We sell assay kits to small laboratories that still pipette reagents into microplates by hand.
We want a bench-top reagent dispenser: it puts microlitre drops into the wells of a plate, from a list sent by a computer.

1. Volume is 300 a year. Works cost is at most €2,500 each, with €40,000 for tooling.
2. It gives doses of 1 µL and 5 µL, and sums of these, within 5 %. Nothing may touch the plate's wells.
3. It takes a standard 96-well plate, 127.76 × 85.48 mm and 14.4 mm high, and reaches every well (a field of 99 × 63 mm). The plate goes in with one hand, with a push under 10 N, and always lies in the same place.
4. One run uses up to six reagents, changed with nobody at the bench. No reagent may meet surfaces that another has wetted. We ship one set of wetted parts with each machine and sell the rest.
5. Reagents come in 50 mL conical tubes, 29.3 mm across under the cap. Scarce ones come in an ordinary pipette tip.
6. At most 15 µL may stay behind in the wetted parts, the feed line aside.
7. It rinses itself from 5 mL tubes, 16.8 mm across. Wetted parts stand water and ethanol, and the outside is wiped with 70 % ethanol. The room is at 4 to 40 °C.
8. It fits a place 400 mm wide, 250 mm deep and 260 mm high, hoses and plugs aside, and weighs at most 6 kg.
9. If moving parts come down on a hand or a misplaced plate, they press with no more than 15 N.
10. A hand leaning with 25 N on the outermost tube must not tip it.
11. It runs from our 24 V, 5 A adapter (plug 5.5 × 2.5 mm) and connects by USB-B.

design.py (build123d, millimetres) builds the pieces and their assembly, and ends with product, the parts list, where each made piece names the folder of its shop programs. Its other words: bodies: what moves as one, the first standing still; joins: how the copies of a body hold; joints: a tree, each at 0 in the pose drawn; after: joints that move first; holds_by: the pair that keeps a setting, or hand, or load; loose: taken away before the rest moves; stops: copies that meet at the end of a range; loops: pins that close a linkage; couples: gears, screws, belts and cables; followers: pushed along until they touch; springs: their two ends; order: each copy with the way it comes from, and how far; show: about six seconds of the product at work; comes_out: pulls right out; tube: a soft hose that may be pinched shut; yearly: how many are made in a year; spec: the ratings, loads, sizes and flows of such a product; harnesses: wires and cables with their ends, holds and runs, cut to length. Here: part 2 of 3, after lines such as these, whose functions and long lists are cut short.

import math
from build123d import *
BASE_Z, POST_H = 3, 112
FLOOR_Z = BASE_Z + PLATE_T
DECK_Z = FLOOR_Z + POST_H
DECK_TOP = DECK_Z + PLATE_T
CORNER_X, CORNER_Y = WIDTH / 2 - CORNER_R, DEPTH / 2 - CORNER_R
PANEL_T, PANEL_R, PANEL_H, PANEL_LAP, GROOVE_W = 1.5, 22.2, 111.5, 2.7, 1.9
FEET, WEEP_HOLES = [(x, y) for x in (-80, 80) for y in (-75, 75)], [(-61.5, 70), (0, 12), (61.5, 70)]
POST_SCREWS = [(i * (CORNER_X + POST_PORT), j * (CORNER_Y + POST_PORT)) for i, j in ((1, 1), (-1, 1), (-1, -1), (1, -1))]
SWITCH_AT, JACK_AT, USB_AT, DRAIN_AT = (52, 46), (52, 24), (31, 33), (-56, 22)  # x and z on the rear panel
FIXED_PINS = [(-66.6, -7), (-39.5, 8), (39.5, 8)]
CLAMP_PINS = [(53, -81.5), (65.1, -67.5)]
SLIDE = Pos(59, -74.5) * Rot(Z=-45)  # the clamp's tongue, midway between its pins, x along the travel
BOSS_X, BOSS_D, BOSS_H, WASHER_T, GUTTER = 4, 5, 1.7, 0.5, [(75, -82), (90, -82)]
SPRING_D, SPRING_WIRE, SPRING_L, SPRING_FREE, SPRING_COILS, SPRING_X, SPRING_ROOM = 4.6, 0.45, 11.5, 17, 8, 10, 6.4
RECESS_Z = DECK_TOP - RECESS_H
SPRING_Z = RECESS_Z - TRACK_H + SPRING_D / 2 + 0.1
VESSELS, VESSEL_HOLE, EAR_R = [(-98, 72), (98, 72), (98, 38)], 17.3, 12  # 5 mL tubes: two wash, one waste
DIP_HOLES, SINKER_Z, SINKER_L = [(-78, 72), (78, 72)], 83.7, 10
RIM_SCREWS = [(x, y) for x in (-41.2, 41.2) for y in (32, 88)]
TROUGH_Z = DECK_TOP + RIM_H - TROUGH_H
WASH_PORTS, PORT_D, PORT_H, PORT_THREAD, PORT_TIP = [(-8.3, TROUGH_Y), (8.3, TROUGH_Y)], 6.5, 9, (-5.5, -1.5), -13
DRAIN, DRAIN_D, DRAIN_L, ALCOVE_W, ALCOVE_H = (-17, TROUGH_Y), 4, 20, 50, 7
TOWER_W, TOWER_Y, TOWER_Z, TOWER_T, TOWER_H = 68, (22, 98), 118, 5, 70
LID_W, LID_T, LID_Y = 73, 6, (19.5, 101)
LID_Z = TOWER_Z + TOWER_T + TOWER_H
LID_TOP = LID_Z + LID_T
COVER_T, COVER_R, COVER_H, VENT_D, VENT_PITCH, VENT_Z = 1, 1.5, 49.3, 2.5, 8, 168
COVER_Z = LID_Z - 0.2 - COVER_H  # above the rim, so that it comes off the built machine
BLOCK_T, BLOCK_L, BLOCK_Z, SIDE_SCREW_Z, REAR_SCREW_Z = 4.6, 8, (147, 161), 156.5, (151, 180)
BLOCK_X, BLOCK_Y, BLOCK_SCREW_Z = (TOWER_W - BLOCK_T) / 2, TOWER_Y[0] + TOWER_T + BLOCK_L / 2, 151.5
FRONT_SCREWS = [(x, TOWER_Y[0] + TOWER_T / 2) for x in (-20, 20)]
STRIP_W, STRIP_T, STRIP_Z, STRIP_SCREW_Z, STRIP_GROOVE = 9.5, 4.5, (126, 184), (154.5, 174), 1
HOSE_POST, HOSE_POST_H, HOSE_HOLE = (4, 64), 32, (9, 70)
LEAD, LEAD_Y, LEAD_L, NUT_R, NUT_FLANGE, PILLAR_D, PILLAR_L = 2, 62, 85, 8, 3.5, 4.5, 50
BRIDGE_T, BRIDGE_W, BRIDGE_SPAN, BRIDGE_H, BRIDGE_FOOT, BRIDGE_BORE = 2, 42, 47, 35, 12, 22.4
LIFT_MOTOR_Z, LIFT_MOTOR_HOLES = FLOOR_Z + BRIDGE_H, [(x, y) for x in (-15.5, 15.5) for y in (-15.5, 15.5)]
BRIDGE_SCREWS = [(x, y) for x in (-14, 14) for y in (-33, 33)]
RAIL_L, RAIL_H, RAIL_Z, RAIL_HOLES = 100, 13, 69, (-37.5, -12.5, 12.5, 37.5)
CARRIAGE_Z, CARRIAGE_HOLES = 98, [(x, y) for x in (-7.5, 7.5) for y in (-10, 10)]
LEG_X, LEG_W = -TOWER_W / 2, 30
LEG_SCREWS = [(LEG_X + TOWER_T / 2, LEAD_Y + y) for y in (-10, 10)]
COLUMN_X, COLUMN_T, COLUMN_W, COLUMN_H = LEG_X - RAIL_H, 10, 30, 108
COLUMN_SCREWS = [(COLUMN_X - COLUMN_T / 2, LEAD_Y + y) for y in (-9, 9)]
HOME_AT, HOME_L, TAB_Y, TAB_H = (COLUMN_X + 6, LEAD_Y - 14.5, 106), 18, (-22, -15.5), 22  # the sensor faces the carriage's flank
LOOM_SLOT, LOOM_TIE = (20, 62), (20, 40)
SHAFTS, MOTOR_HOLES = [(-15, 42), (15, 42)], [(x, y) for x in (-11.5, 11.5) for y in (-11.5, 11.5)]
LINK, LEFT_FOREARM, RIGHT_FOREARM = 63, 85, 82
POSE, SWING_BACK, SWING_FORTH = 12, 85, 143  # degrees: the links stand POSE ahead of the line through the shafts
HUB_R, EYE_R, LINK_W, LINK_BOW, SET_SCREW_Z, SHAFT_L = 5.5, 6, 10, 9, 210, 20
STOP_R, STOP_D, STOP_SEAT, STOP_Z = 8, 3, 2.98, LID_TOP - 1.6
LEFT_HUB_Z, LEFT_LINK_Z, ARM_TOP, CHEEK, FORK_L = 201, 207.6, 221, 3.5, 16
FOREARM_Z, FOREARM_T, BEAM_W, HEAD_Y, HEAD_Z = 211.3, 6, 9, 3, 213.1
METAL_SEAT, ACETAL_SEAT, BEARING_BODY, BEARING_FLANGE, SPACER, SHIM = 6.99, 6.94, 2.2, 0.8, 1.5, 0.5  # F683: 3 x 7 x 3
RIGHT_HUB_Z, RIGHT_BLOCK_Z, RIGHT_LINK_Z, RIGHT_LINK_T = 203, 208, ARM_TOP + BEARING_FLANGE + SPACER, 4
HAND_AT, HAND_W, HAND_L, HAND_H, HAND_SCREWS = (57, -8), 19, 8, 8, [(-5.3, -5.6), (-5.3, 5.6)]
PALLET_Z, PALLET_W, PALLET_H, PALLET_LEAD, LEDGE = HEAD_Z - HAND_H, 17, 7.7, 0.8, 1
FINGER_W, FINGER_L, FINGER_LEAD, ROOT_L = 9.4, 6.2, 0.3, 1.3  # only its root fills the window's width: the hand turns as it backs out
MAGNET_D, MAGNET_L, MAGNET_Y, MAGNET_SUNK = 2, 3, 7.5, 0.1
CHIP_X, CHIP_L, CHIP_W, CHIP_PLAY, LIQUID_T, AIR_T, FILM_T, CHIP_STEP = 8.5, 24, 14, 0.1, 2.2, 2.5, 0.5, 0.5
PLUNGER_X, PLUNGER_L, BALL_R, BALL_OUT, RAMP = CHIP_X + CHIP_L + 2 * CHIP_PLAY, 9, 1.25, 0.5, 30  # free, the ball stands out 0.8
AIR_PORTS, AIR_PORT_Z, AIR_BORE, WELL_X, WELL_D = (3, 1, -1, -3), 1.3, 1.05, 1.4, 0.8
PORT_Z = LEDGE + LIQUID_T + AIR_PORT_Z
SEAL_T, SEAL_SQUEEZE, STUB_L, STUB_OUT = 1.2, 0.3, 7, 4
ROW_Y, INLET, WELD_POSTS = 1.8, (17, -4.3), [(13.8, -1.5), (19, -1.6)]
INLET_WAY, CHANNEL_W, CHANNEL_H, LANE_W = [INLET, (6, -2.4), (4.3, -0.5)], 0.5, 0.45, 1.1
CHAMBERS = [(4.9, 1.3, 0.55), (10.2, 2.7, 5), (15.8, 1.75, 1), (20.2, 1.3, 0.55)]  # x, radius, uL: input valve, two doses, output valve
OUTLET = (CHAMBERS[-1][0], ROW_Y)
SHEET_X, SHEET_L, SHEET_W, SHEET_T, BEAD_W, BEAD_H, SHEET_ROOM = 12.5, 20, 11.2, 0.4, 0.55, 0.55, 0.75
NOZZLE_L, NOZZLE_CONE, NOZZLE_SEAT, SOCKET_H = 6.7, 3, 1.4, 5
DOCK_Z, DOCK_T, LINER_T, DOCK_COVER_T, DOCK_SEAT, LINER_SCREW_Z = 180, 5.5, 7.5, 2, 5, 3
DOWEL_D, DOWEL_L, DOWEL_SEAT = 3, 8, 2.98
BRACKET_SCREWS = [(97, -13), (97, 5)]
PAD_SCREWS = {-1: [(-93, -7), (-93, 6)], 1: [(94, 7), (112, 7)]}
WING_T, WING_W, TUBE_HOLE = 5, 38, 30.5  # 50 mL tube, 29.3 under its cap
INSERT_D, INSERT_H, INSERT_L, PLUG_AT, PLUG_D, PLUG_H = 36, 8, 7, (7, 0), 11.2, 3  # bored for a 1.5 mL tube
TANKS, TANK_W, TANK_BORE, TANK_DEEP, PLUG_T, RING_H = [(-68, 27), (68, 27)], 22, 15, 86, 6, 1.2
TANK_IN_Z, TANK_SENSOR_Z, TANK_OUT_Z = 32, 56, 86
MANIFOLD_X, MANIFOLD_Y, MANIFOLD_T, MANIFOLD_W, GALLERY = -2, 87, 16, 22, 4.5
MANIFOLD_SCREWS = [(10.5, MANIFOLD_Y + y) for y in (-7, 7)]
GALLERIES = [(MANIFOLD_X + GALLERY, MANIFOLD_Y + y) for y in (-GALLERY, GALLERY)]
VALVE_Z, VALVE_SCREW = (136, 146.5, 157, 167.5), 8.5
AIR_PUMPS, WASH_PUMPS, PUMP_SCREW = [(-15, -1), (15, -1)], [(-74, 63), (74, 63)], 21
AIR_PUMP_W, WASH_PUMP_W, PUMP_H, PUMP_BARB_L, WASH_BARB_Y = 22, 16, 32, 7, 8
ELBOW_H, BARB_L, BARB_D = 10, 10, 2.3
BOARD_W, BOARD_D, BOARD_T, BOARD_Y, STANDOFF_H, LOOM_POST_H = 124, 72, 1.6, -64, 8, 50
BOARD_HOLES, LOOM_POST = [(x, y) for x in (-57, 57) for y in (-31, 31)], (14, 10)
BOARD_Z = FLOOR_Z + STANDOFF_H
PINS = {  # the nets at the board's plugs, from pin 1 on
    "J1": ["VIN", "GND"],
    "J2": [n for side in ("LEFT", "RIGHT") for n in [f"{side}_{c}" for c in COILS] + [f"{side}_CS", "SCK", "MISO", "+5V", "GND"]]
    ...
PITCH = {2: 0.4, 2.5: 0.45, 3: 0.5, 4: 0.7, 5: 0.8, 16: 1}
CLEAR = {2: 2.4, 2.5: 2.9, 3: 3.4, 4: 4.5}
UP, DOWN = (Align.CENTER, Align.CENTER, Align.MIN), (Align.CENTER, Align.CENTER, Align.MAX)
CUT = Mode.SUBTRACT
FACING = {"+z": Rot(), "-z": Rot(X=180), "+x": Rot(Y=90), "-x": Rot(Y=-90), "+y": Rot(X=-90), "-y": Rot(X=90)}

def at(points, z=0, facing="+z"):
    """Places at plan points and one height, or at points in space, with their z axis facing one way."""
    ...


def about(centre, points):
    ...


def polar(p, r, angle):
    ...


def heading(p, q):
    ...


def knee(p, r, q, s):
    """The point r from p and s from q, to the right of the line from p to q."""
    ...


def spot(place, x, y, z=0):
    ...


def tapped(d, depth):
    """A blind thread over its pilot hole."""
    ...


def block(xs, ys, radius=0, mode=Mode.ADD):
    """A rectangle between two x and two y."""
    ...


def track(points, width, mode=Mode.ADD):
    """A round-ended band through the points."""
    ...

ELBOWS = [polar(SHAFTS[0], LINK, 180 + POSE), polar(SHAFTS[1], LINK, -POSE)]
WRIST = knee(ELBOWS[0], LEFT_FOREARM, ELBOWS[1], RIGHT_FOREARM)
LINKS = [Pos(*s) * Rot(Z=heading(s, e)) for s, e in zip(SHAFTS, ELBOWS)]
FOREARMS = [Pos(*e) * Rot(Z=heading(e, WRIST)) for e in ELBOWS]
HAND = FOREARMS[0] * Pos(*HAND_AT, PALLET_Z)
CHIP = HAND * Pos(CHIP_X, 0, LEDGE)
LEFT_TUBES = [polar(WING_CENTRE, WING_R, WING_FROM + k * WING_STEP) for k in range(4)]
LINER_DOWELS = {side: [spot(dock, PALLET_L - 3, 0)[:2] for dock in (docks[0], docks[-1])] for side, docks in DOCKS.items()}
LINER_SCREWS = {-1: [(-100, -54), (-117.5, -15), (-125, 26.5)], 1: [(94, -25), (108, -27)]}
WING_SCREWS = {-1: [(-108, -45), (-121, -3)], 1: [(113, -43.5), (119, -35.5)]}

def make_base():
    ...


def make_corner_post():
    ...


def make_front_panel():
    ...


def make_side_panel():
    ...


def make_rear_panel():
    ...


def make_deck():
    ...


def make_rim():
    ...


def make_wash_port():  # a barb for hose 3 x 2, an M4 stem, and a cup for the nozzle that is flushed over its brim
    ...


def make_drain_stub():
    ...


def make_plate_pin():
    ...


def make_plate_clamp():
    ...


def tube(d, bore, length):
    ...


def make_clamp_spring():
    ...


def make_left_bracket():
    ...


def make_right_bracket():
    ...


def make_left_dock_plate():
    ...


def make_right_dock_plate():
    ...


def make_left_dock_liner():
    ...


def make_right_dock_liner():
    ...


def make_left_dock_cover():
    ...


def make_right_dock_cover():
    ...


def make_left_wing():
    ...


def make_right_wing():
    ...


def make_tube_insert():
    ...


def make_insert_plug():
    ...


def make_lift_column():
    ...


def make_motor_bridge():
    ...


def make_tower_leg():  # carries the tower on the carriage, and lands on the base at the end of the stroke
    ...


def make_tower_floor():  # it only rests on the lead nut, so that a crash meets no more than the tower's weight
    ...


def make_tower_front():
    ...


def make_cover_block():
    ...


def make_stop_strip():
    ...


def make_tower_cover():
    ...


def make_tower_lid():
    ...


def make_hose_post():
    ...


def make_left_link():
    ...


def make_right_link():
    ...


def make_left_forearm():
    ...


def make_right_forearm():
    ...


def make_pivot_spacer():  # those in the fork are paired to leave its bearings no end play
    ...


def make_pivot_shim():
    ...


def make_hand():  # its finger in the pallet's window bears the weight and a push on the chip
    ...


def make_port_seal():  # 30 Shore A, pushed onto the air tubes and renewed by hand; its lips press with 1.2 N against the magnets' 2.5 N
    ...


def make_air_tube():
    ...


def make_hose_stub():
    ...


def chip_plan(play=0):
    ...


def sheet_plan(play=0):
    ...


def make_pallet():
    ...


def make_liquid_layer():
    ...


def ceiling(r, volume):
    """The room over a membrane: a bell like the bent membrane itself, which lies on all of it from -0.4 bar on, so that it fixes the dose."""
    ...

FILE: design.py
def make_air_layer():
    xs = [x for x, r, volume in CHAMBERS]
    lanes = [[(3.5, 4.2), (xs[1] - 2.2, 4.2), (xs[1], ROW_Y)], [(xs[0], ROW_Y)], [(4.5, 0), (xs[2] - 1.9, 0), (xs[2], ROW_Y)],
             [(4.5, -1.8), (xs[3] - 3.7, -1.8), (xs[3], ROW_Y)]]
    recess, bells = Pos(0, 0, -CHIP_STEP) * sheet_plan(0.15), [Pos(x, ROW_Y, SHEET_T) * ceiling(r, volume) for x, r, volume in CHAMBERS]
    touch = polar((PLUNGER_X - CHIP_X + BALL_R - BALL_OUT, AIR_PORT_Z), BALL_R, 180 + RAMP)
    with BuildPart() as layer:
        extrude(Pos(0, 0, -CHIP_STEP) * chip_plan(), CHIP_STEP + AIR_T)
        with BuildSketch(Plane.XY.offset(AIR_T)):
            for y, lane in zip(AIR_PORTS, lanes):
                track([(WELL_X, y)] + lane, LANE_W)
        extrude(amount=-0.5, mode=CUT)
        extrude(recess, CHIP_STEP + SHEET_ROOM, mode=CUT)
        for x, r, volume in CHAMBERS:
            with Locations((x, ROW_Y, SHEET_T)):
                Cylinder(r + 0.15, SHEET_ROOM - SHEET_T, align=UP)
        add(bells, mode=CUT)
        with Locations(WELD_POSTS):  # they keep the layers from creeping apart under the beads
            Cylinder(1.6 / 2, SHEET_ROOM, align=UP)
        with Locations([(x, ROW_Y) for x in xs]):
            Hole(0.25)
        with Locations(at([(WELL_X, y) for y in AIR_PORTS], AIR_T)):
            Hole(WELL_D / 2, AIR_T - AIR_PORT_Z + 0.4)
        with Locations(at([(0, y) for y in AIR_PORTS], AIR_PORT_Z, "-x")):
            Hole(0.25, WELL_X)
        with BuildSketch(Plane.XZ):  # on this ramp the plunger's ball presses the chip down and against the pallet's rear wall
            foot, head = polar(touch, 1, RAMP - 90), polar(touch, 2.5, RAMP + 90)
            Polygon(foot, (foot[0], head[1]), head, align=None)
        extrude(amount=BALL_R, both=True, mode=CUT)
        with Locations(INLET):
            Hole(2.5 / 2)
    return layer.part


def make_chip_film():
    with BuildPart() as film:
        extrude(chip_plan(), FILM_T)
        with Locations(INLET):
            Hole(2.8 / 2)
    return film.part


def make_valve_sheet():  # 40 Shore A; its beads, squeezed by a fifth, seal round each chamber and along both sides of the channel
    plan, row = sheet_plan(), [(x, ROW_Y) for x, r, volume in CHAMBERS]
    with BuildPart() as sheet:
        extrude(plan, SHEET_T)
        with BuildSketch():
            track(INLET_WAY + [(INLET_WAY[-1][0], 1)], LANE_W + 2 * BEAD_W)
            track([polar(INLET, 1.7, heading(*INLET_WAY[:2]))] + INLET_WAY[1:-1] + [polar(INLET_WAY[-1], 0.6, heading(*INLET_WAY[:0:-1]))], LANE_W, CUT)
            track([row[0], row[-1]], 3)
            for mode, more in ((Mode.ADD, BEAD_W), (CUT, 0)):
                for x, r, volume in CHAMBERS:
                    with Locations((x, ROW_Y)):
                        Circle(r + 0.3 + more, mode=mode)
        extrude(amount=SHEET_T + BEAD_H)
        for d, points in ((0.9, [INLET]), (1.9, WELD_POSTS)):
            with Locations(points):
                Hole(d / 2)
    return sheet.part


def make_inlet_socket():  # the point of a 1000 uL tip, that of a 200 uL tip and the reagent hose wedge at three depths of its taper
    low, h = SHEET_ROOM - AIR_T - FILM_T, SOCKET_H
    with BuildPart() as socket:
        with BuildSketch(Plane.XZ):
            Polygon((0.4, low), (1.1, low), (1.3, low + 0.2), (1.3, 0), (2.3, 0), (2.2, h - 0.2), (2, h), (1.3, h), (0.85, h - 0.5), align=None)
        revolve(axis=Axis.Z)
    return socket.part


def make_nozzle():  # its end is narrower than the smallest drop, which so breaks off clean
    with BuildPart() as nozzle:
        with BuildSketch(Plane.XZ):
            Polygon((0.1, 0), (0.35, 0), (0.8, NOZZLE_CONE), (0.8, NOZZLE_L), (0.35, NOZZLE_L), (0.25, 1.6), (0.1, 0.4), align=None)
        revolve(axis=Axis.Z)
    return nozzle.part


# Air supply and board

def make_manifold():
    low = LID_Z - TOWER_H
    with BuildPart() as manifold:
        Box(MANIFOLD_T, MANIFOLD_W, TOWER_H, align=(Align.MIN, Align.CENTER, Align.MIN))
        with Locations(at(about((-MANIFOLD_X, -MANIFOLD_Y), GALLERIES), 0, "-z")):
            CounterBoreHole(4.2 / 2, 5 / 2, 6, VALVE_Z[-1] - low + 1.5)
        with Locations(at([(0, 0, z - low) for z in VALVE_Z], facing="-x")):
            CounterBoreHole(AIR_BORE / 2, 1.5 / 2, MANIFOLD_T - 5)
            with Locations((0, -GALLERY), (0, GALLERY)):
                Hole(1.5 / 2, GALLERY)
            with Locations((0, -VALVE_SCREW), (0, VALVE_SCREW)):
                tapped(2, 5)
        ends = about((-MANIFOLD_X, -MANIFOLD_Y), MANIFOLD_SCREWS)
        with Locations(at(ends, TOWER_H) + at(ends, 0, "-z")):
            tapped(2.5, 8)
        with Locations(at([(ends[0][0], MANIFOLD_W / 2, z - low) for z in REAR_SCREW_Z], facing="+y")):
            tapped(2.5, 6)
    return manifold.part


def make_air_tank():  # pressure on the right, vacuum on the left; both also prop the deck
    low = FLOOR_Z + PLUG_T
    with BuildPart() as tank:
        Box(TANK_W, TANK_W, DECK_Z - low, align=UP)
        with Locations(at([(0, 0)], 0, "-z")):
            CounterBoreHole(TANK_BORE / 2, 16 / 2, 10, TANK_DEEP)
            Hole(19.8 / 2, RING_H)  # O-ring 16 x 1.5
        with Locations((0, 0, DECK_Z - low)):
            tapped(4, 9)
        with Locations(at([(0, 0, z - low) for z in (TANK_IN_Z, TANK_SENSOR_Z)], facing="-y") + at([(0, 0, TANK_OUT_Z - low)], facing="+y")):
            Cylinder(5 / 2, TANK_W, align=UP, mode=CUT)
    return tank.part


def make_tank_plug():
    with BuildPart() as plug:
        with BuildSketch(Plane.XZ):
            r, t, land = TANK_W / 2, PLUG_T, PLUG_T + RING_H - 0.1  # the land backs the O-ring against vacuum
            Polygon((0, 0), (r, 0), (r, t), (8, t), (8, land), (7.2, land), (7.2, land + 2), (8, land + 2), (8, t + 7.3), (7.3, t + 8), (0, t + 8), align=None)
        revolve(axis=Axis.Z)
        with Locations(at([(0, 0)], 0, "-z")):
            tapped(4, 9)
            with GridLocations(15, 0, 2, 1):  # for a pin spanner
                Hole(3 / 2, 3.5)
    return plug.part


def make_board():
    with BuildPart() as board:
        with BuildSketch():
            Rectangle(BOARD_W, BOARD_D)
            with Locations(BOARD_HOLES + [LOOM_POST]):
                Circle(3.2 / 2, mode=CUT)
        extrude(amount=BOARD_T)
    return board.part


# Bought parts

def make_screw(standard, d, length):
    with BuildPart() as screw:
        Cylinder(d / 2, length, align=DOWN)
        top = {"ISO4762": d, "ISO7380": 0.55 * d}.get(standard, 0)
        if standard == "ISO4762":
            Cylinder({2: 1.9, 2.5: 2.25, 3: 2.75}[d], top, align=UP)
        elif standard == "ISO7380":
            Cylinder(0.95 * d, top, align=UP)
            fillet(screw.edges().sort_by(Axis.Z)[-1], 0.45 * d)
        elif standard == "ISO10642":
            Cone(d / 2, 1.12 * d, 0.62 * d, align=DOWN)
        with BuildSketch(Plane.XY.offset(top)):
            RegularPolygon({"ISO4762": 0.4, "ISO4026": 0.25}.get(standard, 0.32) * d, 6, major_radius=False)
        extrude(amount=-0.4 * d, mode=CUT)
    return screw.part


def make_nut(d, flats, height):
    with BuildPart() as nut:
        with BuildSketch():
            RegularPolygon(flats / 2, 6, major_radius=False)
            Circle(d / 2, mode=CUT)
        extrude(amount=height)
    return nut.part


def make_rod(d, length):
    with BuildPart() as rod:
        Cylinder(d / 2, length, align=UP)
    return rod.part


def make_standoff(length):
    with BuildPart() as standoff:
        with BuildSketch():
            RegularPolygon(5.5 / 2, 6, major_radius=False)
        extrude(amount=length)
        Cylinder(1.5, 6, align=DOWN)
        with Locations((0, 0, length)):
            Hole(1.5, 6)
    return standoff.part


def make_foot():
    with BuildPart() as foot:
        Cone(5, 6, BASE_Z, align=DOWN)
    return foot.part


def make_o_ring():
    with BuildPart() as ring:
        Torus(8.75, 0.75)
    return ring.part


def make_bearing_outer():
    with BuildPart() as ring:
        Cylinder(3.5, BEARING_BODY, align=DOWN)
        Cylinder(4.05, BEARING_FLANGE, align=UP)
        Hole(2.2)
        with Locations((0, 0, -0.7)):
            Cylinder(2.8, 1.1, mode=CUT)
    return ring.part


def make_bearing_inner():
    with BuildPart() as ring:
        with Locations((0, 0, BEARING_FLANGE)):
            Cylinder(2.15, BEARING_BODY + BEARING_FLANGE, align=DOWN)
        with Locations((0, 0, -0.7)):
            Cylinder(2.75, 1.05)  # the balls
        Hole(1.5)
    return ring.part


def make_motor(side, length, screws, screw_d, screw_deep, shaft_d):
    with BuildPart() as motor:
        Box(side, side, length, align=DOWN)
        chamfer(motor.edges().filter_by(Axis.Z), side / 11)
        Cylinder(11, 2, align=UP)
        Hole(shaft_d / 2 + 0.05, 8)
        with Locations(screws):
            Hole(screw_d / 2, screw_deep)
    return motor.part


def make_motor_shaft():
    with BuildPart() as shaft:
        with Locations((0, 0, SHAFT_L)):
            Cylinder(2.5, SHAFT_L + 8, align=DOWN)
            chamfer(shaft.edges().sort_by(Axis.Z)[-1], 0.6)
            with Locations((-3, 0)):
                Box(2, 5, 12, align=DOWN, mode=CUT)
    return shaft.part


def make_lead_nut():
    with BuildPart() as nut:
        with Locations((0, 0, -NUT_FLANGE)):
            Cylinder(11, NUT_FLANGE, align=UP)
            Cylinder(5.1, 15, align=UP)
        Hole(4)
        with PolarLocations(NUT_R, 4):
            Hole(1.75, 4)
    return nut.part


def make_nut_pillar():
    with BuildPart() as pillar:
        Cylinder(PILLAR_D / 2, PILLAR_L, align=UP)
        Cylinder(1.5, 8, align=DOWN)
    return pillar.part


def make_grommet():
    with BuildPart() as grommet:
        with Locations((0, 0, 1.8)):
            Cylinder(6, PANEL_T + 3.6, align=DOWN)
        Cylinder(6, PANEL_T, align=DOWN, mode=CUT)
        Cylinder(4, PANEL_T, align=DOWN)
        Hole(2.5)
    return grommet.part


def rail_bar(length, play):
    with BuildPart() as bar:
        with BuildSketch(Plane.YZ):
            block((-6 - play, 6 + play), (0, 8 + play))
            with Locations((-6, 5), (6, 5)):
                Circle(1 - play, mode=CUT)
        extrude(amount=length / 2, both=True)
    return bar.part


def make_rail():
    with BuildPart() as rail:
        add(rail_bar(RAIL_L, 0))
        with Locations([(x, 0, 8) for x in RAIL_HOLES]):
            CounterBoreHole(1.75, 3, 4.5)
    return rail.part


def make_carriage():
    with BuildPart() as carriage:
        with Locations((0, 0, RAIL_H)):
            Box(34.7, 27, 10, align=DOWN)
        add(rail_bar(35, 0.05), mode=CUT)
        with Locations(at(CARRIAGE_HOLES, RAIL_H)):
            Hole(1.5, 3.5)
    return carriage.part


def make_valve():  # at rest it joins its line to the pressure gallery, and when driven to the vacuum gallery
    with BuildPart() as valve:
        Box(10, 22, 4, align=UP)
        Box(10, 12, 26, align=UP)
        with Locations((0, -VALVE_SCREW), (0, VALVE_SCREW)):
            Hole(1.1)
        with GridLocations(0, GALLERY, 1, 3):
            Hole(0.5, 3)
    return valve.part


def barb(length):
    """A spigot for hose 3 x 2, along z."""
    Cylinder(BARB_D / 2, length, align=UP)
    Cylinder(0.6, length, align=UP, mode=CUT)


def make_fitting(elbow):
    with BuildPart() as fitting:
        Cylinder(2.5, 3.5, align=DOWN)
        Cylinder(3.5, ELBOW_H + 3 if elbow else 3, align=UP)
        with Locations(at([(0, 0)], ELBOW_H, "+x") if elbow else at([(0, 0)])):
            barb(BARB_L)
        Hole(0.6, ELBOW_H)
    return fitting.part


def make_hose_bush():
    with BuildPart() as bush:
        Cylinder(3.45, LID_T, align=DOWN)
        Cylinder(4.3, 0.8, align=UP)
        with Locations((0, 0, -LID_T)):
            Cone(3.2, 3.85, 1.2, align=DOWN)
            Box(8, 1.2, 9, mode=CUT)
        Hole(2.6)
    return bush.part


def make_sinker():
    with BuildPart() as sinker:
        Cylinder(4, SINKER_L, align=UP)
        barb(SINKER_L + 6)
    return sinker.part


def make_pressure_sensor():
    with BuildPart() as sensor:
        Cylinder(2.5, 3.5, align=DOWN)
        Cylinder(5, 20, align=UP)
    return sensor.part


def make_pump(width, barbs):
    with BuildPart() as pump:
        Box(width, 2 * PUMP_SCREW + 7, 3, align=UP)
        Box(width, 2 * PUMP_SCREW - 8, PUMP_H, align=UP)
        with Locations(barbs):
            barb(PUMP_BARB_L)
        with Locations((0, -PUMP_SCREW), (0, PUMP_SCREW)):
            Hole(CLEAR[3] / 2)
    return pump.part


def make_switch_housing():
    with BuildPart() as housing:
        Box(15, 21, 2, align=UP)
        Box(12.7, 18.9, 12.5, align=DOWN)
        with Locations((0, 0, -PANEL_T)):
            Box(5.5, 20.2, 2, align=DOWN)  # snap wedges
        with Locations((0, 0, -4.6)):
            Box(11.3, 16.9, 10, align=UP, mode=CUT)
        with Locations((0, 0, -12.5), (0, 7, -12.5)):
            Box(4.8, 0.8, 7.5, align=DOWN)
    return housing.part


def make_switch_rocker():
    with BuildPart() as rocker:
        with BuildSketch(Plane.YZ):
            Circle(8.3)
            Polygon((0, 1.3), (-9, 2.9), (-9, -2), (9, -2), (9, 2.9), align=None, mode=Mode.INTERSECT)
        extrude(amount=5.6, both=True)
    return rocker.part


def make_power_socket():
    with BuildPart() as socket:
        Cylinder(6, 14, align=DOWN)
        Cylinder(6.9, 2, align=UP)
        with Locations((0, 0, 2)):
            Hole(3.15, 10)
        with Locations((0, 0, -8)):
            Cylinder(1.22, 9, align=UP)
        with Locations((0, 0, -14), (0, 4, -14)):
            Box(2.2, 0.4, 4.5, align=DOWN)
    return socket.part


def make_usb_socket():
    with BuildPart() as socket:
        Box(14, 18, 20, align=DOWN)
        with BuildSketch():
            SlotOverall(38, 9, rotation=90)
        extrude(amount=-6)
        Box(7.8, 8.5, 9, align=DOWN, mode=CUT)
        with GridLocations(0, 29, 1, 2):
            Hole(1.5)
    return socket.part


def make_plunger_body():
    with BuildPart() as body:
        Cylinder(2, PLUNGER_L, align=DOWN)
        Hole(BALL_R + 0.02, 2 * BALL_R + 0.1)
        with Locations((0, 0, -PLUNGER_L)):
            Box(4, 0.6, 0.7, align=UP, mode=CUT)
    return body.part


def make_plunger_ball():
    with BuildPart() as ball:
        Sphere(BALL_R)
    return ball.part


def make_lab_tube(d, length, cone, above, flange=0):
    """A conical tube that reaches `above` over the face it hangs from."""
    with BuildPart() as vessel:
        with BuildSketch(Plane.XZ):
            r, low, tip = d / 2, 0.46 * d, above - length
            Polygon((0, tip), (2, tip), (low, tip + cone), (r, 0), (r, above), (r - 1, above), (r - 1, 0), (low - 1, tip + cone), (1.5, tip + 1), (0, tip + 1), align=None)
            if flange:
                block((r, r + flange), (0, above))
        revolve(axis=Axis.Z)
    return vessel.part


def make_tube_cap():
    with BuildPart() as cap:
        Cylinder(17.25, 11.5, align=UP)
        fillet(cap.edges().sort_by(Axis.Z)[-1], 1.5)
        Hole(29.3 / 2, 10)
        with Locations((0, 0), (-6, 0)):  # one port grips the reagent hose, the other vents the tube
            Hole(1 / 2)
    return cap.part


if __name__ == "__main__":
    m4x16, m4x10 = make_screw("ISO10642", 4, 16), make_screw("ISO10642", 4, 10)
    m3x8, m3x6 = make_screw("ISO4762", 3, 8), make_screw("ISO7380", 3, 6)
    m25x10, m25x5, m2x8 = make_screw("ISO4762", 2.5, 10), make_screw("ISO4762", 2.5, 5), make_screw("ISO4762", 2, 8)
    post, side_panel, pin, spacer = make_corner_post(), make_side_panel(), make_plate_pin(), make_pivot_spacer()
    magnet, elbow, m3_nut = make_rod(MAGNET_D, MAGNET_L), make_fitting(True), make_nut(3, 5.5, 2.4)
    stand = Pos(0, 0, FLOOR_Z)
    rear_y, tower_floor = CORNER_Y + PANEL_R, LID_Z - TOWER_H
    switch, jack, usb, drain = at([(x, rear_y, z) for x, z in (SWITCH_AT, JACK_AT, USB_AT, DRAIN_AT)], facing="+y")
    usb *= Pos(0, 0, -PANEL_T)
    rail = Pos(COLUMN_X, LEAD_Y, RAIL_Z) * FACING["+x"]
    carriage = Pos(0, 0, CARRIAGE_Z - RAIL_Z) * rail
    valves = at([(MANIFOLD_X, MANIFOLD_Y, z) for z in VALVE_Z], facing="-x")
    bung = Pos(*LEFT_TUBES[3], DOCK_Z + INSERT_H) * Pos(*PLUG_AT)
    bearings = (at(ELBOWS[:1], ARM_TOP) + at(ELBOWS[:1], LEFT_LINK_Z, "-z") + at(ELBOWS[1:], ARM_TOP) + at(ELBOWS[1:], ARM_TOP - 2 * BEARING_BODY, "-z")
                + at([WRIST], ARM_TOP))
    outer = [b * Pos(0, 0, BEARING_FLANGE) for b in bearings]
    inner = [bearings[k] * Pos(0, 0, -BEARING_BODY - SPACER) for k in (0, 1, 4)]
    heads = [p * Pos(0, 0, SPACER) for p in outer]
    plunger, boss = HAND * Pos(PLUNGER_X, 0, PORT_Z) * FACING["-x"], SLIDE * Pos(BOSS_X, 0, RECESS_Z + BOSS_H)

    def copies(places, piece):
        return [place * piece for place in places]

    assembly = Compound(children=[
        Pos(0, 0, BASE_Z) * make_base(),  # Base-1
        *copies(at(FEET, BASE_Z), make_foot()),  # Foot
        *[Pos(math.copysign(CORNER_X, x), math.copysign(CORNER_Y, y), FLOOR_Z) * Rot(Z=90 * k) * post for k, (x, y) in enumerate(POST_SCREWS)],  # Corner post
        stand * Pos(0, PANEL_T - rear_y) * Rot(X=90) * make_front_panel(),  # Front panel-1
        *[stand * Rot(Z=a) * Pos(0, CORNER_X + PANEL_R) * Rot(X=90) * side_panel for a in (90, -90)],  # Side panel
        stand * Pos(0, rear_y) * Rot(X=90) * make_rear_panel(),  # Rear panel-1
        *copies(at(POST_SCREWS + TANKS + COLUMN_SCREWS, BASE_Z, "-z"), m4x16),  # Base screw
        Pos(0, 0, DECK_Z) * make_deck(),  # Deck-1
        *copies(at(POST_SCREWS[:3] + TANKS, DECK_TOP), m4x16),  # Deck screw
        Pos(0, 0, DECK_TOP) * make_rim(),  # Rim-1
        *copies(at(RIM_SCREWS, DECK_Z, "-z"), make_screw("ISO4762", 3, 14)),  # Rim screw
        *copies(at(WASH_PORTS, TROUGH_Z), make_wash_port()),  # Wash port
        Pos(*DRAIN, TROUGH_Z - DRAIN_L) * make_drain_stub(),  # Drain stub-1
        drain * make_grommet(),  # Drain grommet-1
        *copies(at(FIXED_PINS, DECK_TOP) + at(CLAMP_PINS, DECK_TOP - 0.1), pin),  # Plate pin
        Pos(0, 0, RECESS_Z) * make_plate_clamp(),  # Plate clamp-1
        boss * tube(7, 3.2, WASHER_T),  # Clamp washer-1
        boss * Pos(0, 0, WASHER_T) * m3x6,  # Clamp screw-1
        SLIDE * Pos(SPRING_X, 0, SPRING_Z) * FACING["+x"] * make_clamp_spring(),  # Clamp spring-1
        *copies(at(VESSELS, DECK_TOP), make_lab_tube(16.8, 58, 14, 1.5, 1.3)),  # Vessel
        *copies(at(VESSELS[:2], SINKER_Z), make_sinker()),  # Sinker
        Pos(0, 0, DECK_TOP) * make_left_bracket(),  # Left bracket-1
        Pos(0, 0, DECK_TOP) * make_right_bracket(),  # Right bracket-1
        *copies(at([(i * x, y) for i in (-1, 1) for x, y in BRACKET_SCREWS], DECK_Z, "-z"), m4x16),  # Bracket screw
        Pos(0, 0, DOCK_Z) * make_left_dock_plate(),  # Left dock plate-1
        Pos(0, 0, DOCK_Z) * make_right_dock_plate(),  # Right dock plate-1
        Pos(0, 0, DOCK_Z + DOCK_T) * make_left_dock_liner(),  # Left dock liner-1
        Pos(0, 0, DOCK_Z + DOCK_T) * make_right_dock_liner(),  # Right dock liner-1
        Pos(0, 0, DOCK_Z + DOCK_T + LINER_T) * make_left_dock_cover(),  # Left dock cover-1
        Pos(0, 0, DOCK_Z + DOCK_T + LINER_T) * make_right_dock_cover(),  # Right dock cover-1
        *copies(at(LINER_SCREWS[-1] + LINER_SCREWS[1], DOCK_Z + LINER_SCREW_Z, "-z"), make_screw("ISO4762", 2, 12)),  # Liner screw
        *copies(at(LINER_DOWELS[-1] + LINER_DOWELS[1], DOCK_Z + DOCK_T - DOWEL_L / 2), make_rod(DOWEL_D, DOWEL_L)),  # Liner dowel
        *copies(at(PAD_SCREWS[-1] + PAD_SCREWS[1], DOCK_Z + DOCK_T), m4x16),  # Dock screw
        Pos(0, 0, DOCK_Z - WING_T) * make_left_wing(),  # Left wing-1
        Pos(0, 0, DOCK_Z - WING_T) * make_right_wing(),  # Right wing-1
        *copies(at(WING_SCREWS[-1] + WING_SCREWS[1], DOCK_Z - WING_T, "-z"), m4x10),  # Wing screw
        Pos(*LEFT_TUBES[1], DOCK_Z) * make_lab_tube(29.3, 113, 15, 10),  # Reagent tube-1
        Pos(*LEFT_TUBES[1], DOCK_Z) * make_tube_cap(),  # Tube cap-1
        Pos(*LEFT_TUBES[3], DOCK_Z) * make_tube_insert(),  # Tube insert-1
        bung * make_insert_plug(),  # Insert plug-1
        bung * Pos(0, 0, PLUG_H) * make_screw("ISO4762", 3, 6),  # Plug screw-1
        Pos(COLUMN_X, LEAD_Y, FLOOR_Z) * make_lift_column(),  # Lift column-1
        rail * make_rail(),  # Rail-1
        carriage * make_carriage(),  # Carriage-1
        *[rail * Pos(x, 0, 3.5) * m3x8 for x in RAIL_HOLES],  # Rail screw
        Pos(*HOME_AT) * FACING["-y"] * make_rod(5, HOME_L),  # Home sensor-1
        Pos(HOME_AT[0], LEAD_Y + TAB_Y[0], HOME_AT[2]) * FACING["-y"] * Rot(Z=30) * make_nut(5, 8, 2.5),  # Sensor nut-1
        stand * Pos(0, LEAD_Y) * make_motor_bridge(),  # Motor bridge-1
        *copies(at(about((0, LEAD_Y), BRIDGE_SCREWS), FLOOR_Z + BRIDGE_T), m3x8),  # Bridge screw
        Pos(0, LEAD_Y, LIFT_MOTOR_Z) * make_motor(42.3, 34, LIFT_MOTOR_HOLES, 3, 4.5, 8),  # Lift motor-1
        Pos(0, LEAD_Y, LIFT_MOTOR_Z - 8) * make_rod(8, LEAD_L + 8),  # Lead screw-1
        Pos(0, LEAD_Y, TOWER_Z) * make_lead_nut(),  # Lead nut-1
        *copies(at(about((0, LEAD_Y), LIFT_MOTOR_HOLES), LIFT_MOTOR_Z + BRIDGE_T), m3x6),  # Lift motor screw
        Pos(NUT_R, LEAD_Y, TOWER_Z) * make_nut_pillar(),  # Nut pillar-1
        Pos(NUT_R, LEAD_Y, TOWER_Z - NUT_FLANGE) * FACING["-z"] * Rot(Z=30) * m3_nut,  # Pillar nut-1
        Pos(LEG_X, LEAD_Y, TOWER_Z) * make_tower_leg(),  # Tower leg-1
        *[carriage * p * m3x8 for p in at(CARRIAGE_HOLES, RAIL_H + TOWER_T)],  # Carriage screw
        Pos(0, 0, TOWER_Z) * make_tower_floor(),  # Tower floor-1
        *copies(at(LEG_SCREWS, tower_floor) + at(FRONT_SCREWS + MANIFOLD_SCREWS, TOWER_Z, "-z"), m25x10),  # Floor screw
        Pos(0, TOWER_Y[0], tower_floor) * make_tower_front(),  # Tower front-1

        Pos(0, TOWER_Y[0] + STRIP_GROOVE, DECK_Z) * make_stop_strip(),  # Stop strip-1
        *copies(at([(0, TOWER_Y[0] + STRIP_GROOVE - STRIP_T + 1.8, z) for z in STRIP_SCREW_Z], facing="-y"), m3x6),  # Strip screw
        *copies(at([(-BLOCK_X, BLOCK_Y), (BLOCK_X, BLOCK_Y)], BLOCK_Z[0]), make_cover_block()),  # Cover block
        *copies(at([(-BLOCK_X, TOWER_Y[0]), (BLOCK_X, TOWER_Y[0])], BLOCK_SCREW_Z, "-y"), m2x8),  # Block screw
        Pos(0, TOWER_Y[1], COVER_Z) * make_tower_cover(),  # Tower cover-1
        *copies([p for i, way in ((-1, "-x"), (1, "+x")) for p in at([(i * (TOWER_W / 2 + COVER_T), BLOCK_Y)], SIDE_SCREW_Z, way)]
                + at([(MANIFOLD_SCREWS[0][0], TOWER_Y[1] + COVER_T, z) for z in REAR_SCREW_Z], facing="+y"), make_screw("ISO7380", 2.5, 5)),  # Cover screw
        Pos(0, 0, LID_Z) * make_tower_lid(),  # Tower lid-1
        *copies(at(FRONT_SCREWS + MANIFOLD_SCREWS, LID_TOP - 3), m25x10),  # Lid screw
        Pos(*HOSE_POST, LID_TOP) * make_hose_post(),  # Hose post-1
        Pos(*HOSE_HOLE, LID_TOP) * make_hose_bush(),  # Hose bush-1
        *copies(at(SHAFTS, LID_Z), make_motor(28, 63, MOTOR_HOLES, 2.5, 2.5, 5)),  # Arm motor
        *copies([link * Pos(0, 0, LID_Z) for link in LINKS], make_motor_shaft()),  # Motor shaft
        *copies(at([p for s in SHAFTS for p in about(s, MOTOR_HOLES)], LID_TOP - 3), m25x5),  # Arm motor screw
        Pos(MANIFOLD_X, MANIFOLD_Y, tower_floor) * make_manifold(),  # Manifold-1
        *copies(valves, make_valve()),  # Valve
        *[v * Pos(0, y, 4) * m2x8 for v in valves for y in (-VALVE_SCREW, VALVE_SCREW)],  # Valve screw
        *copies(at([(MANIFOLD_X + MANIFOLD_T + STUB_OUT, MANIFOLD_Y, z) for z in VALVE_Z], facing="-x"), make_hose_stub()),  # Hose stub
        *copies([p * Rot(Z=a) for p, a in zip(at(GALLERIES, tower_floor, "-z") + at([(x, y - TANK_W / 2) for x, y in TANKS], TANK_IN_Z, "-y"), (0, 180, 0, 180))], elbow),  # Elbow
        LINKS[0] * Pos(0, 0, LEFT_HUB_Z) * make_left_link(),  # Left link-1
        LINKS[1] * Pos(0, 0, RIGHT_HUB_Z) * make_right_link(),  # Right link-1
        *copies([link * Pos(-6, 0, SET_SCREW_Z) * FACING["-x"] for link in LINKS], make_screw("ISO4026", 3, 4)),  # Set screw
        LINKS[0] * Pos(STOP_R, 0, STOP_Z) * make_rod(STOP_D, 12),  # Left stop pin-1
        LINKS[1] * Pos(STOP_R, 0, STOP_Z) * make_rod(STOP_D, 20),  # Right stop pin-1
        FOREARMS[0] * Pos(0, 0, FOREARM_Z) * make_left_forearm(),  # Left forearm-1
        FOREARMS[1] * Pos(0, 0, ARM_TOP) * make_right_forearm(),  # Right forearm-1
        *copies(bearings, make_bearing_outer()),  # Outer ring
        *copies(bearings, make_bearing_inner()),  # Inner ring
        *copies(outer[:1] + outer[2:] + inner, spacer),  # Pivot spacer
        outer[1] * make_pivot_shim(),  # Pivot shim-1
        heads[0] * make_screw("ISO4762", 3, 20),  # Left elbow screw-1
        outer[1] * Pos(0, 0, SHIM) * m3_nut,  # Left elbow nut-1
        heads[3] * make_screw("ISO7380", 3, 16),  # Right elbow screw-1
        heads[2] * Pos(0, 0, RIGHT_LINK_T) * m3_nut,  # Right elbow nut-1
        heads[4] * make_screw("ISO7380", 3, 10),  # Wrist screw-1
        HAND * make_hand(),  # Hand-1
        *copies([HAND * p for p in at(HAND_SCREWS, FOREARM_Z + FOREARM_T - 2.2 - PALLET_Z)], m2x8),  # Hand screw
        *copies([HAND * p for p in at([(-HAND_L - STUB_OUT, y) for y in AIR_PORTS], PORT_Z, "+x")], make_air_tube()),  # Air tube
        HAND * Pos(FINGER_L, 0, PORT_Z) * FACING["+x"] * make_port_seal(),  # Port seal-1
        *copies([HAND * p * Pos(0, 0, MAGNET_SUNK) for way in ("-x", "+x") for p in at([(0, -MAGNET_Y), (0, MAGNET_Y)], PORT_Z, way)], magnet),  # Magnet
        HAND * make_pallet(),  # Pallet-1
        plunger * make_plunger_body(),  # Plunger body-1
        plunger * Pos(0, 0, BALL_OUT - BALL_R) * make_plunger_ball(),  # Plunger ball-1
        CHIP * make_liquid_layer(),  # Liquid layer-1
        CHIP * Pos(0, 0, LIQUID_T) * make_valve_sheet(),  # Valve sheet-1
        CHIP * Pos(0, 0, LIQUID_T) * make_air_layer(),  # Air layer-1
        CHIP * Pos(0, 0, LIQUID_T + AIR_T) * make_chip_film(),  # Chip film-1
        CHIP * Pos(*INLET, LIQUID_T + AIR_T + FILM_T) * make_inlet_socket(),  # Inlet socket-1
        CHIP * Pos(*OUTLET, NOZZLE_SEAT - NOZZLE_L) * make_nozzle(),  # Nozzle-1
        *copies(at(TANKS, FLOOR_Z + PLUG_T), make_air_tank()),  # Air tank
        *copies(at(TANKS, FLOOR_Z), make_tank_plug()),  # Tank plug
        *copies(at(TANKS, FLOOR_Z + PLUG_T + RING_H / 2), make_o_ring()),  # Tank O-ring
        *copies(at([(x, y + TANK_W / 2) for x, y in TANKS], TANK_OUT_Z, "+y"), make_fitting(False)),  # Barb
        *copies(at([(x, y - TANK_W / 2) for x, y in TANKS], TANK_SENSOR_Z, "-y"), make_pressure_sensor()),  # Pressure sensor
        *copies([p * Rot(Z=a) for p, a in zip(at(AIR_PUMPS, FLOOR_Z), (180, 0))], make_pump(AIR_PUMP_W, at([(AIR_PUMP_W / 2, 0)], TANK_IN_Z - FLOOR_Z, "+x"))),  # Air pump
        *copies(at(WASH_PUMPS, FLOOR_Z), make_pump(WASH_PUMP_W, at([(0, -WASH_BARB_Y), (0, WASH_BARB_Y)], PUMP_H))),  # Wash pump
        *copies(at([(x, y + d) for x, y in AIR_PUMPS + WASH_PUMPS for d in (-PUMP_SCREW, PUMP_SCREW)], FLOOR_Z + 3), m3x8),  # Pump screw
        Pos(0, BOARD_Y, BOARD_Z) * make_board(),  # Board-1
        *copies(at(about((0, BOARD_Y), BOARD_HOLES + [LOOM_POST]), FLOOR_Z), make_standoff(STANDOFF_H)),  # Standoff
        *copies(at(about((0, BOARD_Y), BOARD_HOLES), BOARD_Z + BOARD_T), m3x6),  # Board screw
        Pos(0, BOARD_Y, BOARD_Z + BOARD_T) * Pos(*LOOM_POST) * make_standoff(LOOM_POST_H),  # Loom post-1
        switch * make_switch_housing(),  # Switch housing-1
        switch * Pos(0, 0, 1) * Rot(X=-10) * make_switch_rocker(),  # Switch rocker-1
        jack * make_power_socket(),  # Power socket-1
        jack * Pos(0, 0, -PANEL_T - 3) * Rot(Z=30) * make_nut(12, 14, 3),  # Power socket nut-1
        usb * make_usb_socket(),  # USB socket-1
        *[usb * Pos(0, y, PANEL_T) * m3x6 for y in (-14.5, 14.5)],  # USB screw
    ])


def made(material, finish, *names, **more):
    return {name: {"folder": name.lower().replace(" ", "_"), "material": material, "finish": finish, **more} for name in names}


def bought(name, *names, **more):
    return {n: {"bought": name, **more} for n in names}


def screws(size, *names):
    return bought(size, *names, material="stainless steel A2", finish="stainless steel")


def some(name, *numbers):
    return [f"{name}-{k}" for k in numbers]


def every(name, count):
    return some(name, *range(1, count + 1))


def ones(*names):
    return [f"{name}-1" for name in names]


def thread(d, start, end, male=False, pitch=None):
    return {"male": male, "d": d, "pitch": pitch or PITCH[d], "from": start, "to": end}


def put(names, way=(0, 0, 1), travel=40, **more):
    return {"put": [names] if isinstance(names, str) else names, "from": way, "travel": travel, **more}


def built(name, steps, way=(0, 0, 1), travel=40):
    """Steps that build a group aside and put it in."""
    return [{"group": name, "steps": steps}, put("@" + name, way, travel)]


def aim(place, x, y, z=0):
    return tuple(Vector(spot(place, x, y, z)) - place.position)


def reach(x, y, tool=(HAND_AT[0] + CHIP_X + OUTLET[0], HAND_AT[1] + OUTLET[1])):
    """Joint angles that bring the nozzle over x, y."""
    elbow = knee(SHAFTS[0], LINK, (x, y), math.hypot(*tool))
    wrist = polar(elbow, LEFT_FOREARM, heading(elbow, (x, y)) - heading((0, 0), tool))
    return {"left": heading(SHAFTS[0], elbow) % 360 - 180 - POSE, "right": heading(SHAFTS[1], knee(wrist, RIGHT_FOREARM, SHAFTS[1], LINK)) + POSE}


def lift_to(z):
    """The lead screw's angle that lowers the tower by z."""
    return {"lead screw": 360 * z / LEAD}


X, Y, Z, BACK_X, BACK_Y, BELOW = (1, 0, 0), (0, 1, 0), (0, 0, 1), (-1, 0, 0), (0, -1, 0), (0, 0, -1)
AHEAD, BEHIND, SLIDE_WAY = aim(HAND, 1, 0), aim(HAND, -1, 0), aim(SLIDE, 1, 0)
ALLOY, STEEL, GREEN = "aluminium 6061-T6", "stainless steel 303", "#72b626 paint"
ARM_MOTOR = "high-torque NEMA 11 stepper motor 28 x 52 with absolute encoder, D shaft 5, 0.18 N m, 0.7 A"  # leaving a pallet takes 0.1 N m; it dispenses at half current
LIFT_MOTOR = "lead screw stepper motor NEMA 17 x 34, Tr8 x 2 cut to 85, 1.3 A"
RAIL = "profile rail and carriage miniature 12, standard, 100 long, 2.84 kN"
BEARING = "flanged ball bearing F683ZZ, 3 x 7 x 3"
SWITCH = "snap-in on-off rocker switch for a 19.2 x 13 hole, 1-pole, 6 A"
JACK = "power jack 5.5 x 2.5 with M12 bush and nut, 24 V 5 A"  # fed by a mains adapter outside the product
PLUNGER = "ball plunger M4 x 9, slot, stainless, 4 to 9 N"
M5_STUD = [thread(5, (0, 0, 0), (0, 0, -3.5), True)]
CHIP_PIECES = ones("Liquid layer", "Valve sheet", "Air layer", "Chip film", "Inlet socket", "Nozzle")
WELLS = [(-49.5, -6), (-49.5, -69), (-40.5, -69), (-40.5, -6), (49.5, -6), (49.5, -69)]


# Wiring and hoses

def end(copy, by, place, out, **more):
    return {"on": copy, "by": by, "at": place, "out": out, **more}


def plug(ref):
    return {"board": "Board-1", "ref": ref}


def tape(copy, place, along):
    return {"by": "tape", "on": copy, "at": place, "along": along}


def on_tank(k, z, along):
    x, y = TANKS[k - 1]
    return tape(f"Air tank-{k}", (x - math.copysign(TANK_W / 2 + 1.9, x), y, z), along)


def tie(copy, place, along):
    return {"tie": copy, "at": place, "along": along}


def wires(ref, gauge, *loads):
    """From the plug's pins in turn to each load: (end, wires, amps)."""
    each = [(name, amps) for name, count, amps in loads for _ in range(count)]
    far = [(f"{name}.{sum(n == name for n, _ in each[:k])}", amps) for k, (name, amps) in enumerate(each, 1)]
    colours = {"+24V": "red", "+5V": "orange", "VBUS": "red", "GND": "black"}
    return [[net, f"{ref}.{k}", pin, f"{gauge} {colours.get(net, ('blue', 'green', 'yellow', 'white')[k % 4])}", amps] for k, (net, (pin, amps)) in enumerate(zip(PINS[ref], far), 1)]


def hose(name, kind, d, after, a, b, *way, **holds):
    return {"name": name, "after": after, "ends": {"a": a, "b": b}, "holds": holds, "runs": [["a", *way, "b"]], "cables": [{"kind": kind, "d": d, "from": "a", "to": "b"}]}


def side_loom(k, i, ref):
    air, wash, tank = AIR_PUMPS[k - 1], WASH_PUMPS[k - 1], TANKS[k - 1]
    loom = {
        "name": ("Left", "Right")[k - 1] + " loom", "after": "Base screw-6",
        "ends": {ref: plug(ref), "air": end(f"Air pump-{k}", "lead", (air[0] + i * AIR_PUMP_W / 2, -8, 20), (i, 0, 0)),
                 "wash": end(f"Wash pump-{k}", "lead", (wash[0] - 4 * i, wash[1] - 14, FLOOR_Z + PUMP_H), Z),
                 "sensor": end(f"Pressure sensor-{k}", "lead", (tank[0], tank[1] - TANK_W / 2 - 20, TANK_SENSOR_Z), BACK_Y)},
        "holds": {"fork": {"at": (48 * i, -17, 42), "along": (i, 0, 0)}, "tank": on_tank(k, 68, (0, 1, 1))},
        "runs": [[ref, 35, "fork", 32, "sensor"], ["fork", 37, "air"], ["fork", 55, "tank", 55, (58 * i, 42, 74), "wash"]],
        "wires": wires(ref, "AWG26", ("air", 2, 0.17), ("wash", 2, 0.13), ("sensor", 3, 0.01), ("home", 3, 0.02)),
    }
    if i < 0:
        loom["ends"]["home"] = end("Home sensor-1", "lead", (HOME_AT[0], HOME_AT[1] - HOME_L, HOME_AT[2]), BACK_Y)
        loom["runs"].append(["tank", 55, (-52, 28, 85), (-47, 20, 100), "home"])
    return loom


def side_hoses(k, i):
    name, air, (x, y), tank = ("Left", "Right")[k - 1], AIR_PUMPS[k - 1], WASH_PUMPS[k - 1], TANKS[k - 1]
    vessel, dip, barb_z = VESSELS[k - 1], DIP_HOLES[k - 1], FLOOR_Z + PUMP_H + PUMP_BARB_L
    supply = spot(Pos(*GALLERIES[2 - k], LID_Z - TOWER_H - ELBOW_H), i * BARB_L, 0)
    return [
        hose(f"{name} pump hose", *AIR_HOSE, "Base screw-6", end(f"Air pump-{k}", "fitting", (air[0] + i * (AIR_PUMP_W / 2 + PUMP_BARB_L), air[1], TANK_IN_Z), (i, 0, 0)),
             end(f"Elbow-{k + 2}", "fitting", (tank[0] - i * BARB_L, tank[1] - TANK_W / 2 - ELBOW_H, TANK_IN_Z), (-i, 0, 0)), 27),
        hose(f"{name} supply hose", *AIR_HOSE, "Carriage screw-1", end(f"Elbow-{3 - k}", "fitting", supply, (i, 0, 0)),
             end(f"Barb-{k}", "fitting", (tank[0], tank[1] + TANK_W / 2 + BARB_L, TANK_OUT_Z), Y), 105, (58 * i, 86, 98)),
        hose(f"{name} dip hose", *WASH_HOSE, "Sinker-1", end(f"Sinker-{k}", "fitting", (*vessel, SINKER_Z + SINKER_L + 6), Z),
             end(f"Wash pump-{k}", "fitting", (x, y + WASH_BARB_Y, barb_z), Z), 85, (*vessel, 138), (88 * i, dip[1], 149), "collar", 82,
             collar={"by": "Deck-1", "at": (*dip, DECK_Z + 6), "along": BELOW}),
        hose(f"{name} wash hose", *WASH_HOSE, "Deck screw-1", end(f"Wash pump-{k}", "fitting", (x, y - WASH_BARB_Y, barb_z), Z),
             end(f"Wash port-{k}", "fitting", (*WASH_PORTS[k - 1], TROUGH_Z + PORT_TIP), BELOW), 65, (80 * i, 50, 80), "tank", 65, (76 * i, 4, 110), "deck", 54,
             tank=tape(f"Air tank-{k}", (tank[0] + i * (TANK_W / 2 + 1.7), tank[1], 102), (0, -2, 1)), deck=tape("Deck-1", (46 * i, -4, DECK_Z - 1.7), (-i, 0, 0))),
    ]


TAGS, AIR_HOSE, WASH_HOSE = CORNER_Y + PANEL_R - 18.5, ("clear PU hose 3x2", 3), ("clear silicone hose 3x2", 3)
HARNESSES = [
    {"name": "Inlet", "after": "Power socket nut-1", "runs": [["pin", 30, "in"]], "wires": [["SUPPLY", "pin.1", "in.1", "AWG20 red", 2]],
     "ends": {"pin": end("Power socket-1", "solder", (JACK_AT[0], TAGS, JACK_AT[1]), BACK_Y),
              "in": end("Switch housing-1", "spade 4.8", (SWITCH_AT[0], TAGS + 4, SWITCH_AT[1] - 7), BACK_Y)}},
    {"name": "Power", "after": "@rear",
     "ends": {"J1": plug("J1"), "sleeve": end("Power socket-1", "solder", (JACK_AT[0], TAGS, JACK_AT[1] - 4), BACK_Y),
              "out": end("Switch housing-1", "spade 4.8", (SWITCH_AT[0], TAGS + 4, SWITCH_AT[1]), BACK_Y)},
     "holds": {"t": on_tank(2, 44, Y)}, "runs": [["J1", 75, "t", 55, "out"], ["t", 70, "sleeve"]],
     "wires": [["VIN", "out.1", "J1.1", "AWG20 red", 2], ["GND", "sleeve.1", "J1.2", "AWG20 black", 2]]},
    {"name": "USB", "after": "@rear", "ends": {"J5": plug("J5"), "socket": end("USB socket-1", "lead", (USB_AT[0], TAGS - 3, USB_AT[1]), BACK_Y)},
     "holds": {"t": tape("Air pump-2", (*AIR_PUMPS[1], FLOOR_Z + PUMP_H + 1.3), (-1, -1, 0))}, "runs": [{"via": ["socket", 98, (35, 35, 42), "t", 52, "J5"], "cover": "twisted"}],
     "wires": wires("J5", "AWG28", ("socket", 4, 0.01))},
    {"name": "Lift motor", "after": "Base screw-6", "ends": {"J3": plug("J3"), "motor": end("Lift motor-1", "lead", (21.15, LEAD_Y, 18), X)},
     "holds": {"t": tape("Base-1", (42, 15, FLOOR_Z + 1.4), BACK_Y)}, "runs": [["motor", 60, "t", 125, (54, -22, 22), (54, -55, 40), "J3"]], "wires": wires("J3", "AWG26", ("motor", 4, 0.27))},
    {"name": "Tower loom", "after": "Carriage screw-1",
     "ends": {"J2": plug("J2"), **{f"motor{k}": end(f"Arm motor-{k}", "lead", (x * 1.3, y + 14, 145), Y) for k, (x, y) in enumerate(SHAFTS, 1)},
              **{f"valve{k}": end(f"Valve-{k}", "JST PH 2", (-24, MANIFOLD_Y - 6, z), BACK_Y, keyed="a numbered sleeve") for k, z in enumerate(VALVE_Z, 1)}},
     "holds": {"post": tie("Loom post-1", (LOOM_POST[0] + 5.5, BOARD_Y + LOOM_POST[1], 62), Z), "floor": tie("Tower floor-1", (*LOOM_TIE, TOWER_Z - 3.9), Y),
               "slot": {"at": (20, 69, 128), "along": Z}, "block": tape("Manifold-1", (4, 73.6, 152), BACK_X)},
     "runs": [["J2", 62, "post", 125, (20, -25, 100), "floor"], {"via": ["floor", 34, "slot"], "cover": "braid"}, ["slot", 34, "block", 35, "motor1"],
              ["slot", 25, "motor2"], *[["block", 38, f"valve{k}"] for k in range(1, 5)]],
     "wires": wires("J2", "AWG28", ("motor1", 4, 0.66), ("motor1", 5, 0.02), ("motor2", 4, 0.66), ("motor2", 5, 0.02), *[(f"valve{k}", 2, 0.04) for k in range(1, 5)])},
    {"name": "Chip hoses", "after": "Wrist screw-1",
     "ends": {**{f"valve{k}": end(f"Hose stub-{k}", "fitting", (MANIFOLD_X + MANIFOLD_T + STUB_OUT, MANIFOLD_Y, z), X, after="Carriage screw-1") for k, z in enumerate(VALVE_Z, 1)},
              **{f"hand{k}": end(f"Air tube-{k}", "fitting", spot(HAND, -HAND_L - STUB_OUT, y, PORT_Z), BEHIND) for k, y in enumerate(AIR_PORTS, 1)}},
     "holds": {"lid": {"at": (*HOSE_HOLE, LID_Z - 4), "along": Z}, "post": tie("Hose post-1", (HOSE_POST[0] + 2.8, HOSE_POST[1] + 3.3, LID_TOP + 12), Z),
               "link": tie("Left link-1", spot(LINKS[0], 33, -16, 214), aim(LINKS[0], 1, 0)),
               "elbow": tie("Left forearm-1", spot(FOREARMS[0], 18, -7.6, 213), AHEAD)},
     "runs": [*[[f"valve{k}", 79 - 10 * k, (26, 80, z + 8), "lid"] for k, z in enumerate(VALVE_Z, 1)], ["lid", 23, "post", 87, (-5, 72, 225), (-28, 66, 215), "link"],
              ["link", 74, spot(LINKS[0], LINK, -12, 214), spot(LINKS[0], LINK + 10.5, 3, 214), "elbow"], *[["elbow", 29, f"hand{k}"] for k in range(1, 5)]],
     "cables": [{"kind": "white PU hose 1.6x0.8", "d": 1.6, "from": f"valve{k}", "to": f"hand{k}"} for k in range(1, 5)]},
    side_loom(1, -1, "J4"), side_loom(2, 1, "J6"), *side_hoses(1, -1), *side_hoses(2, 1),
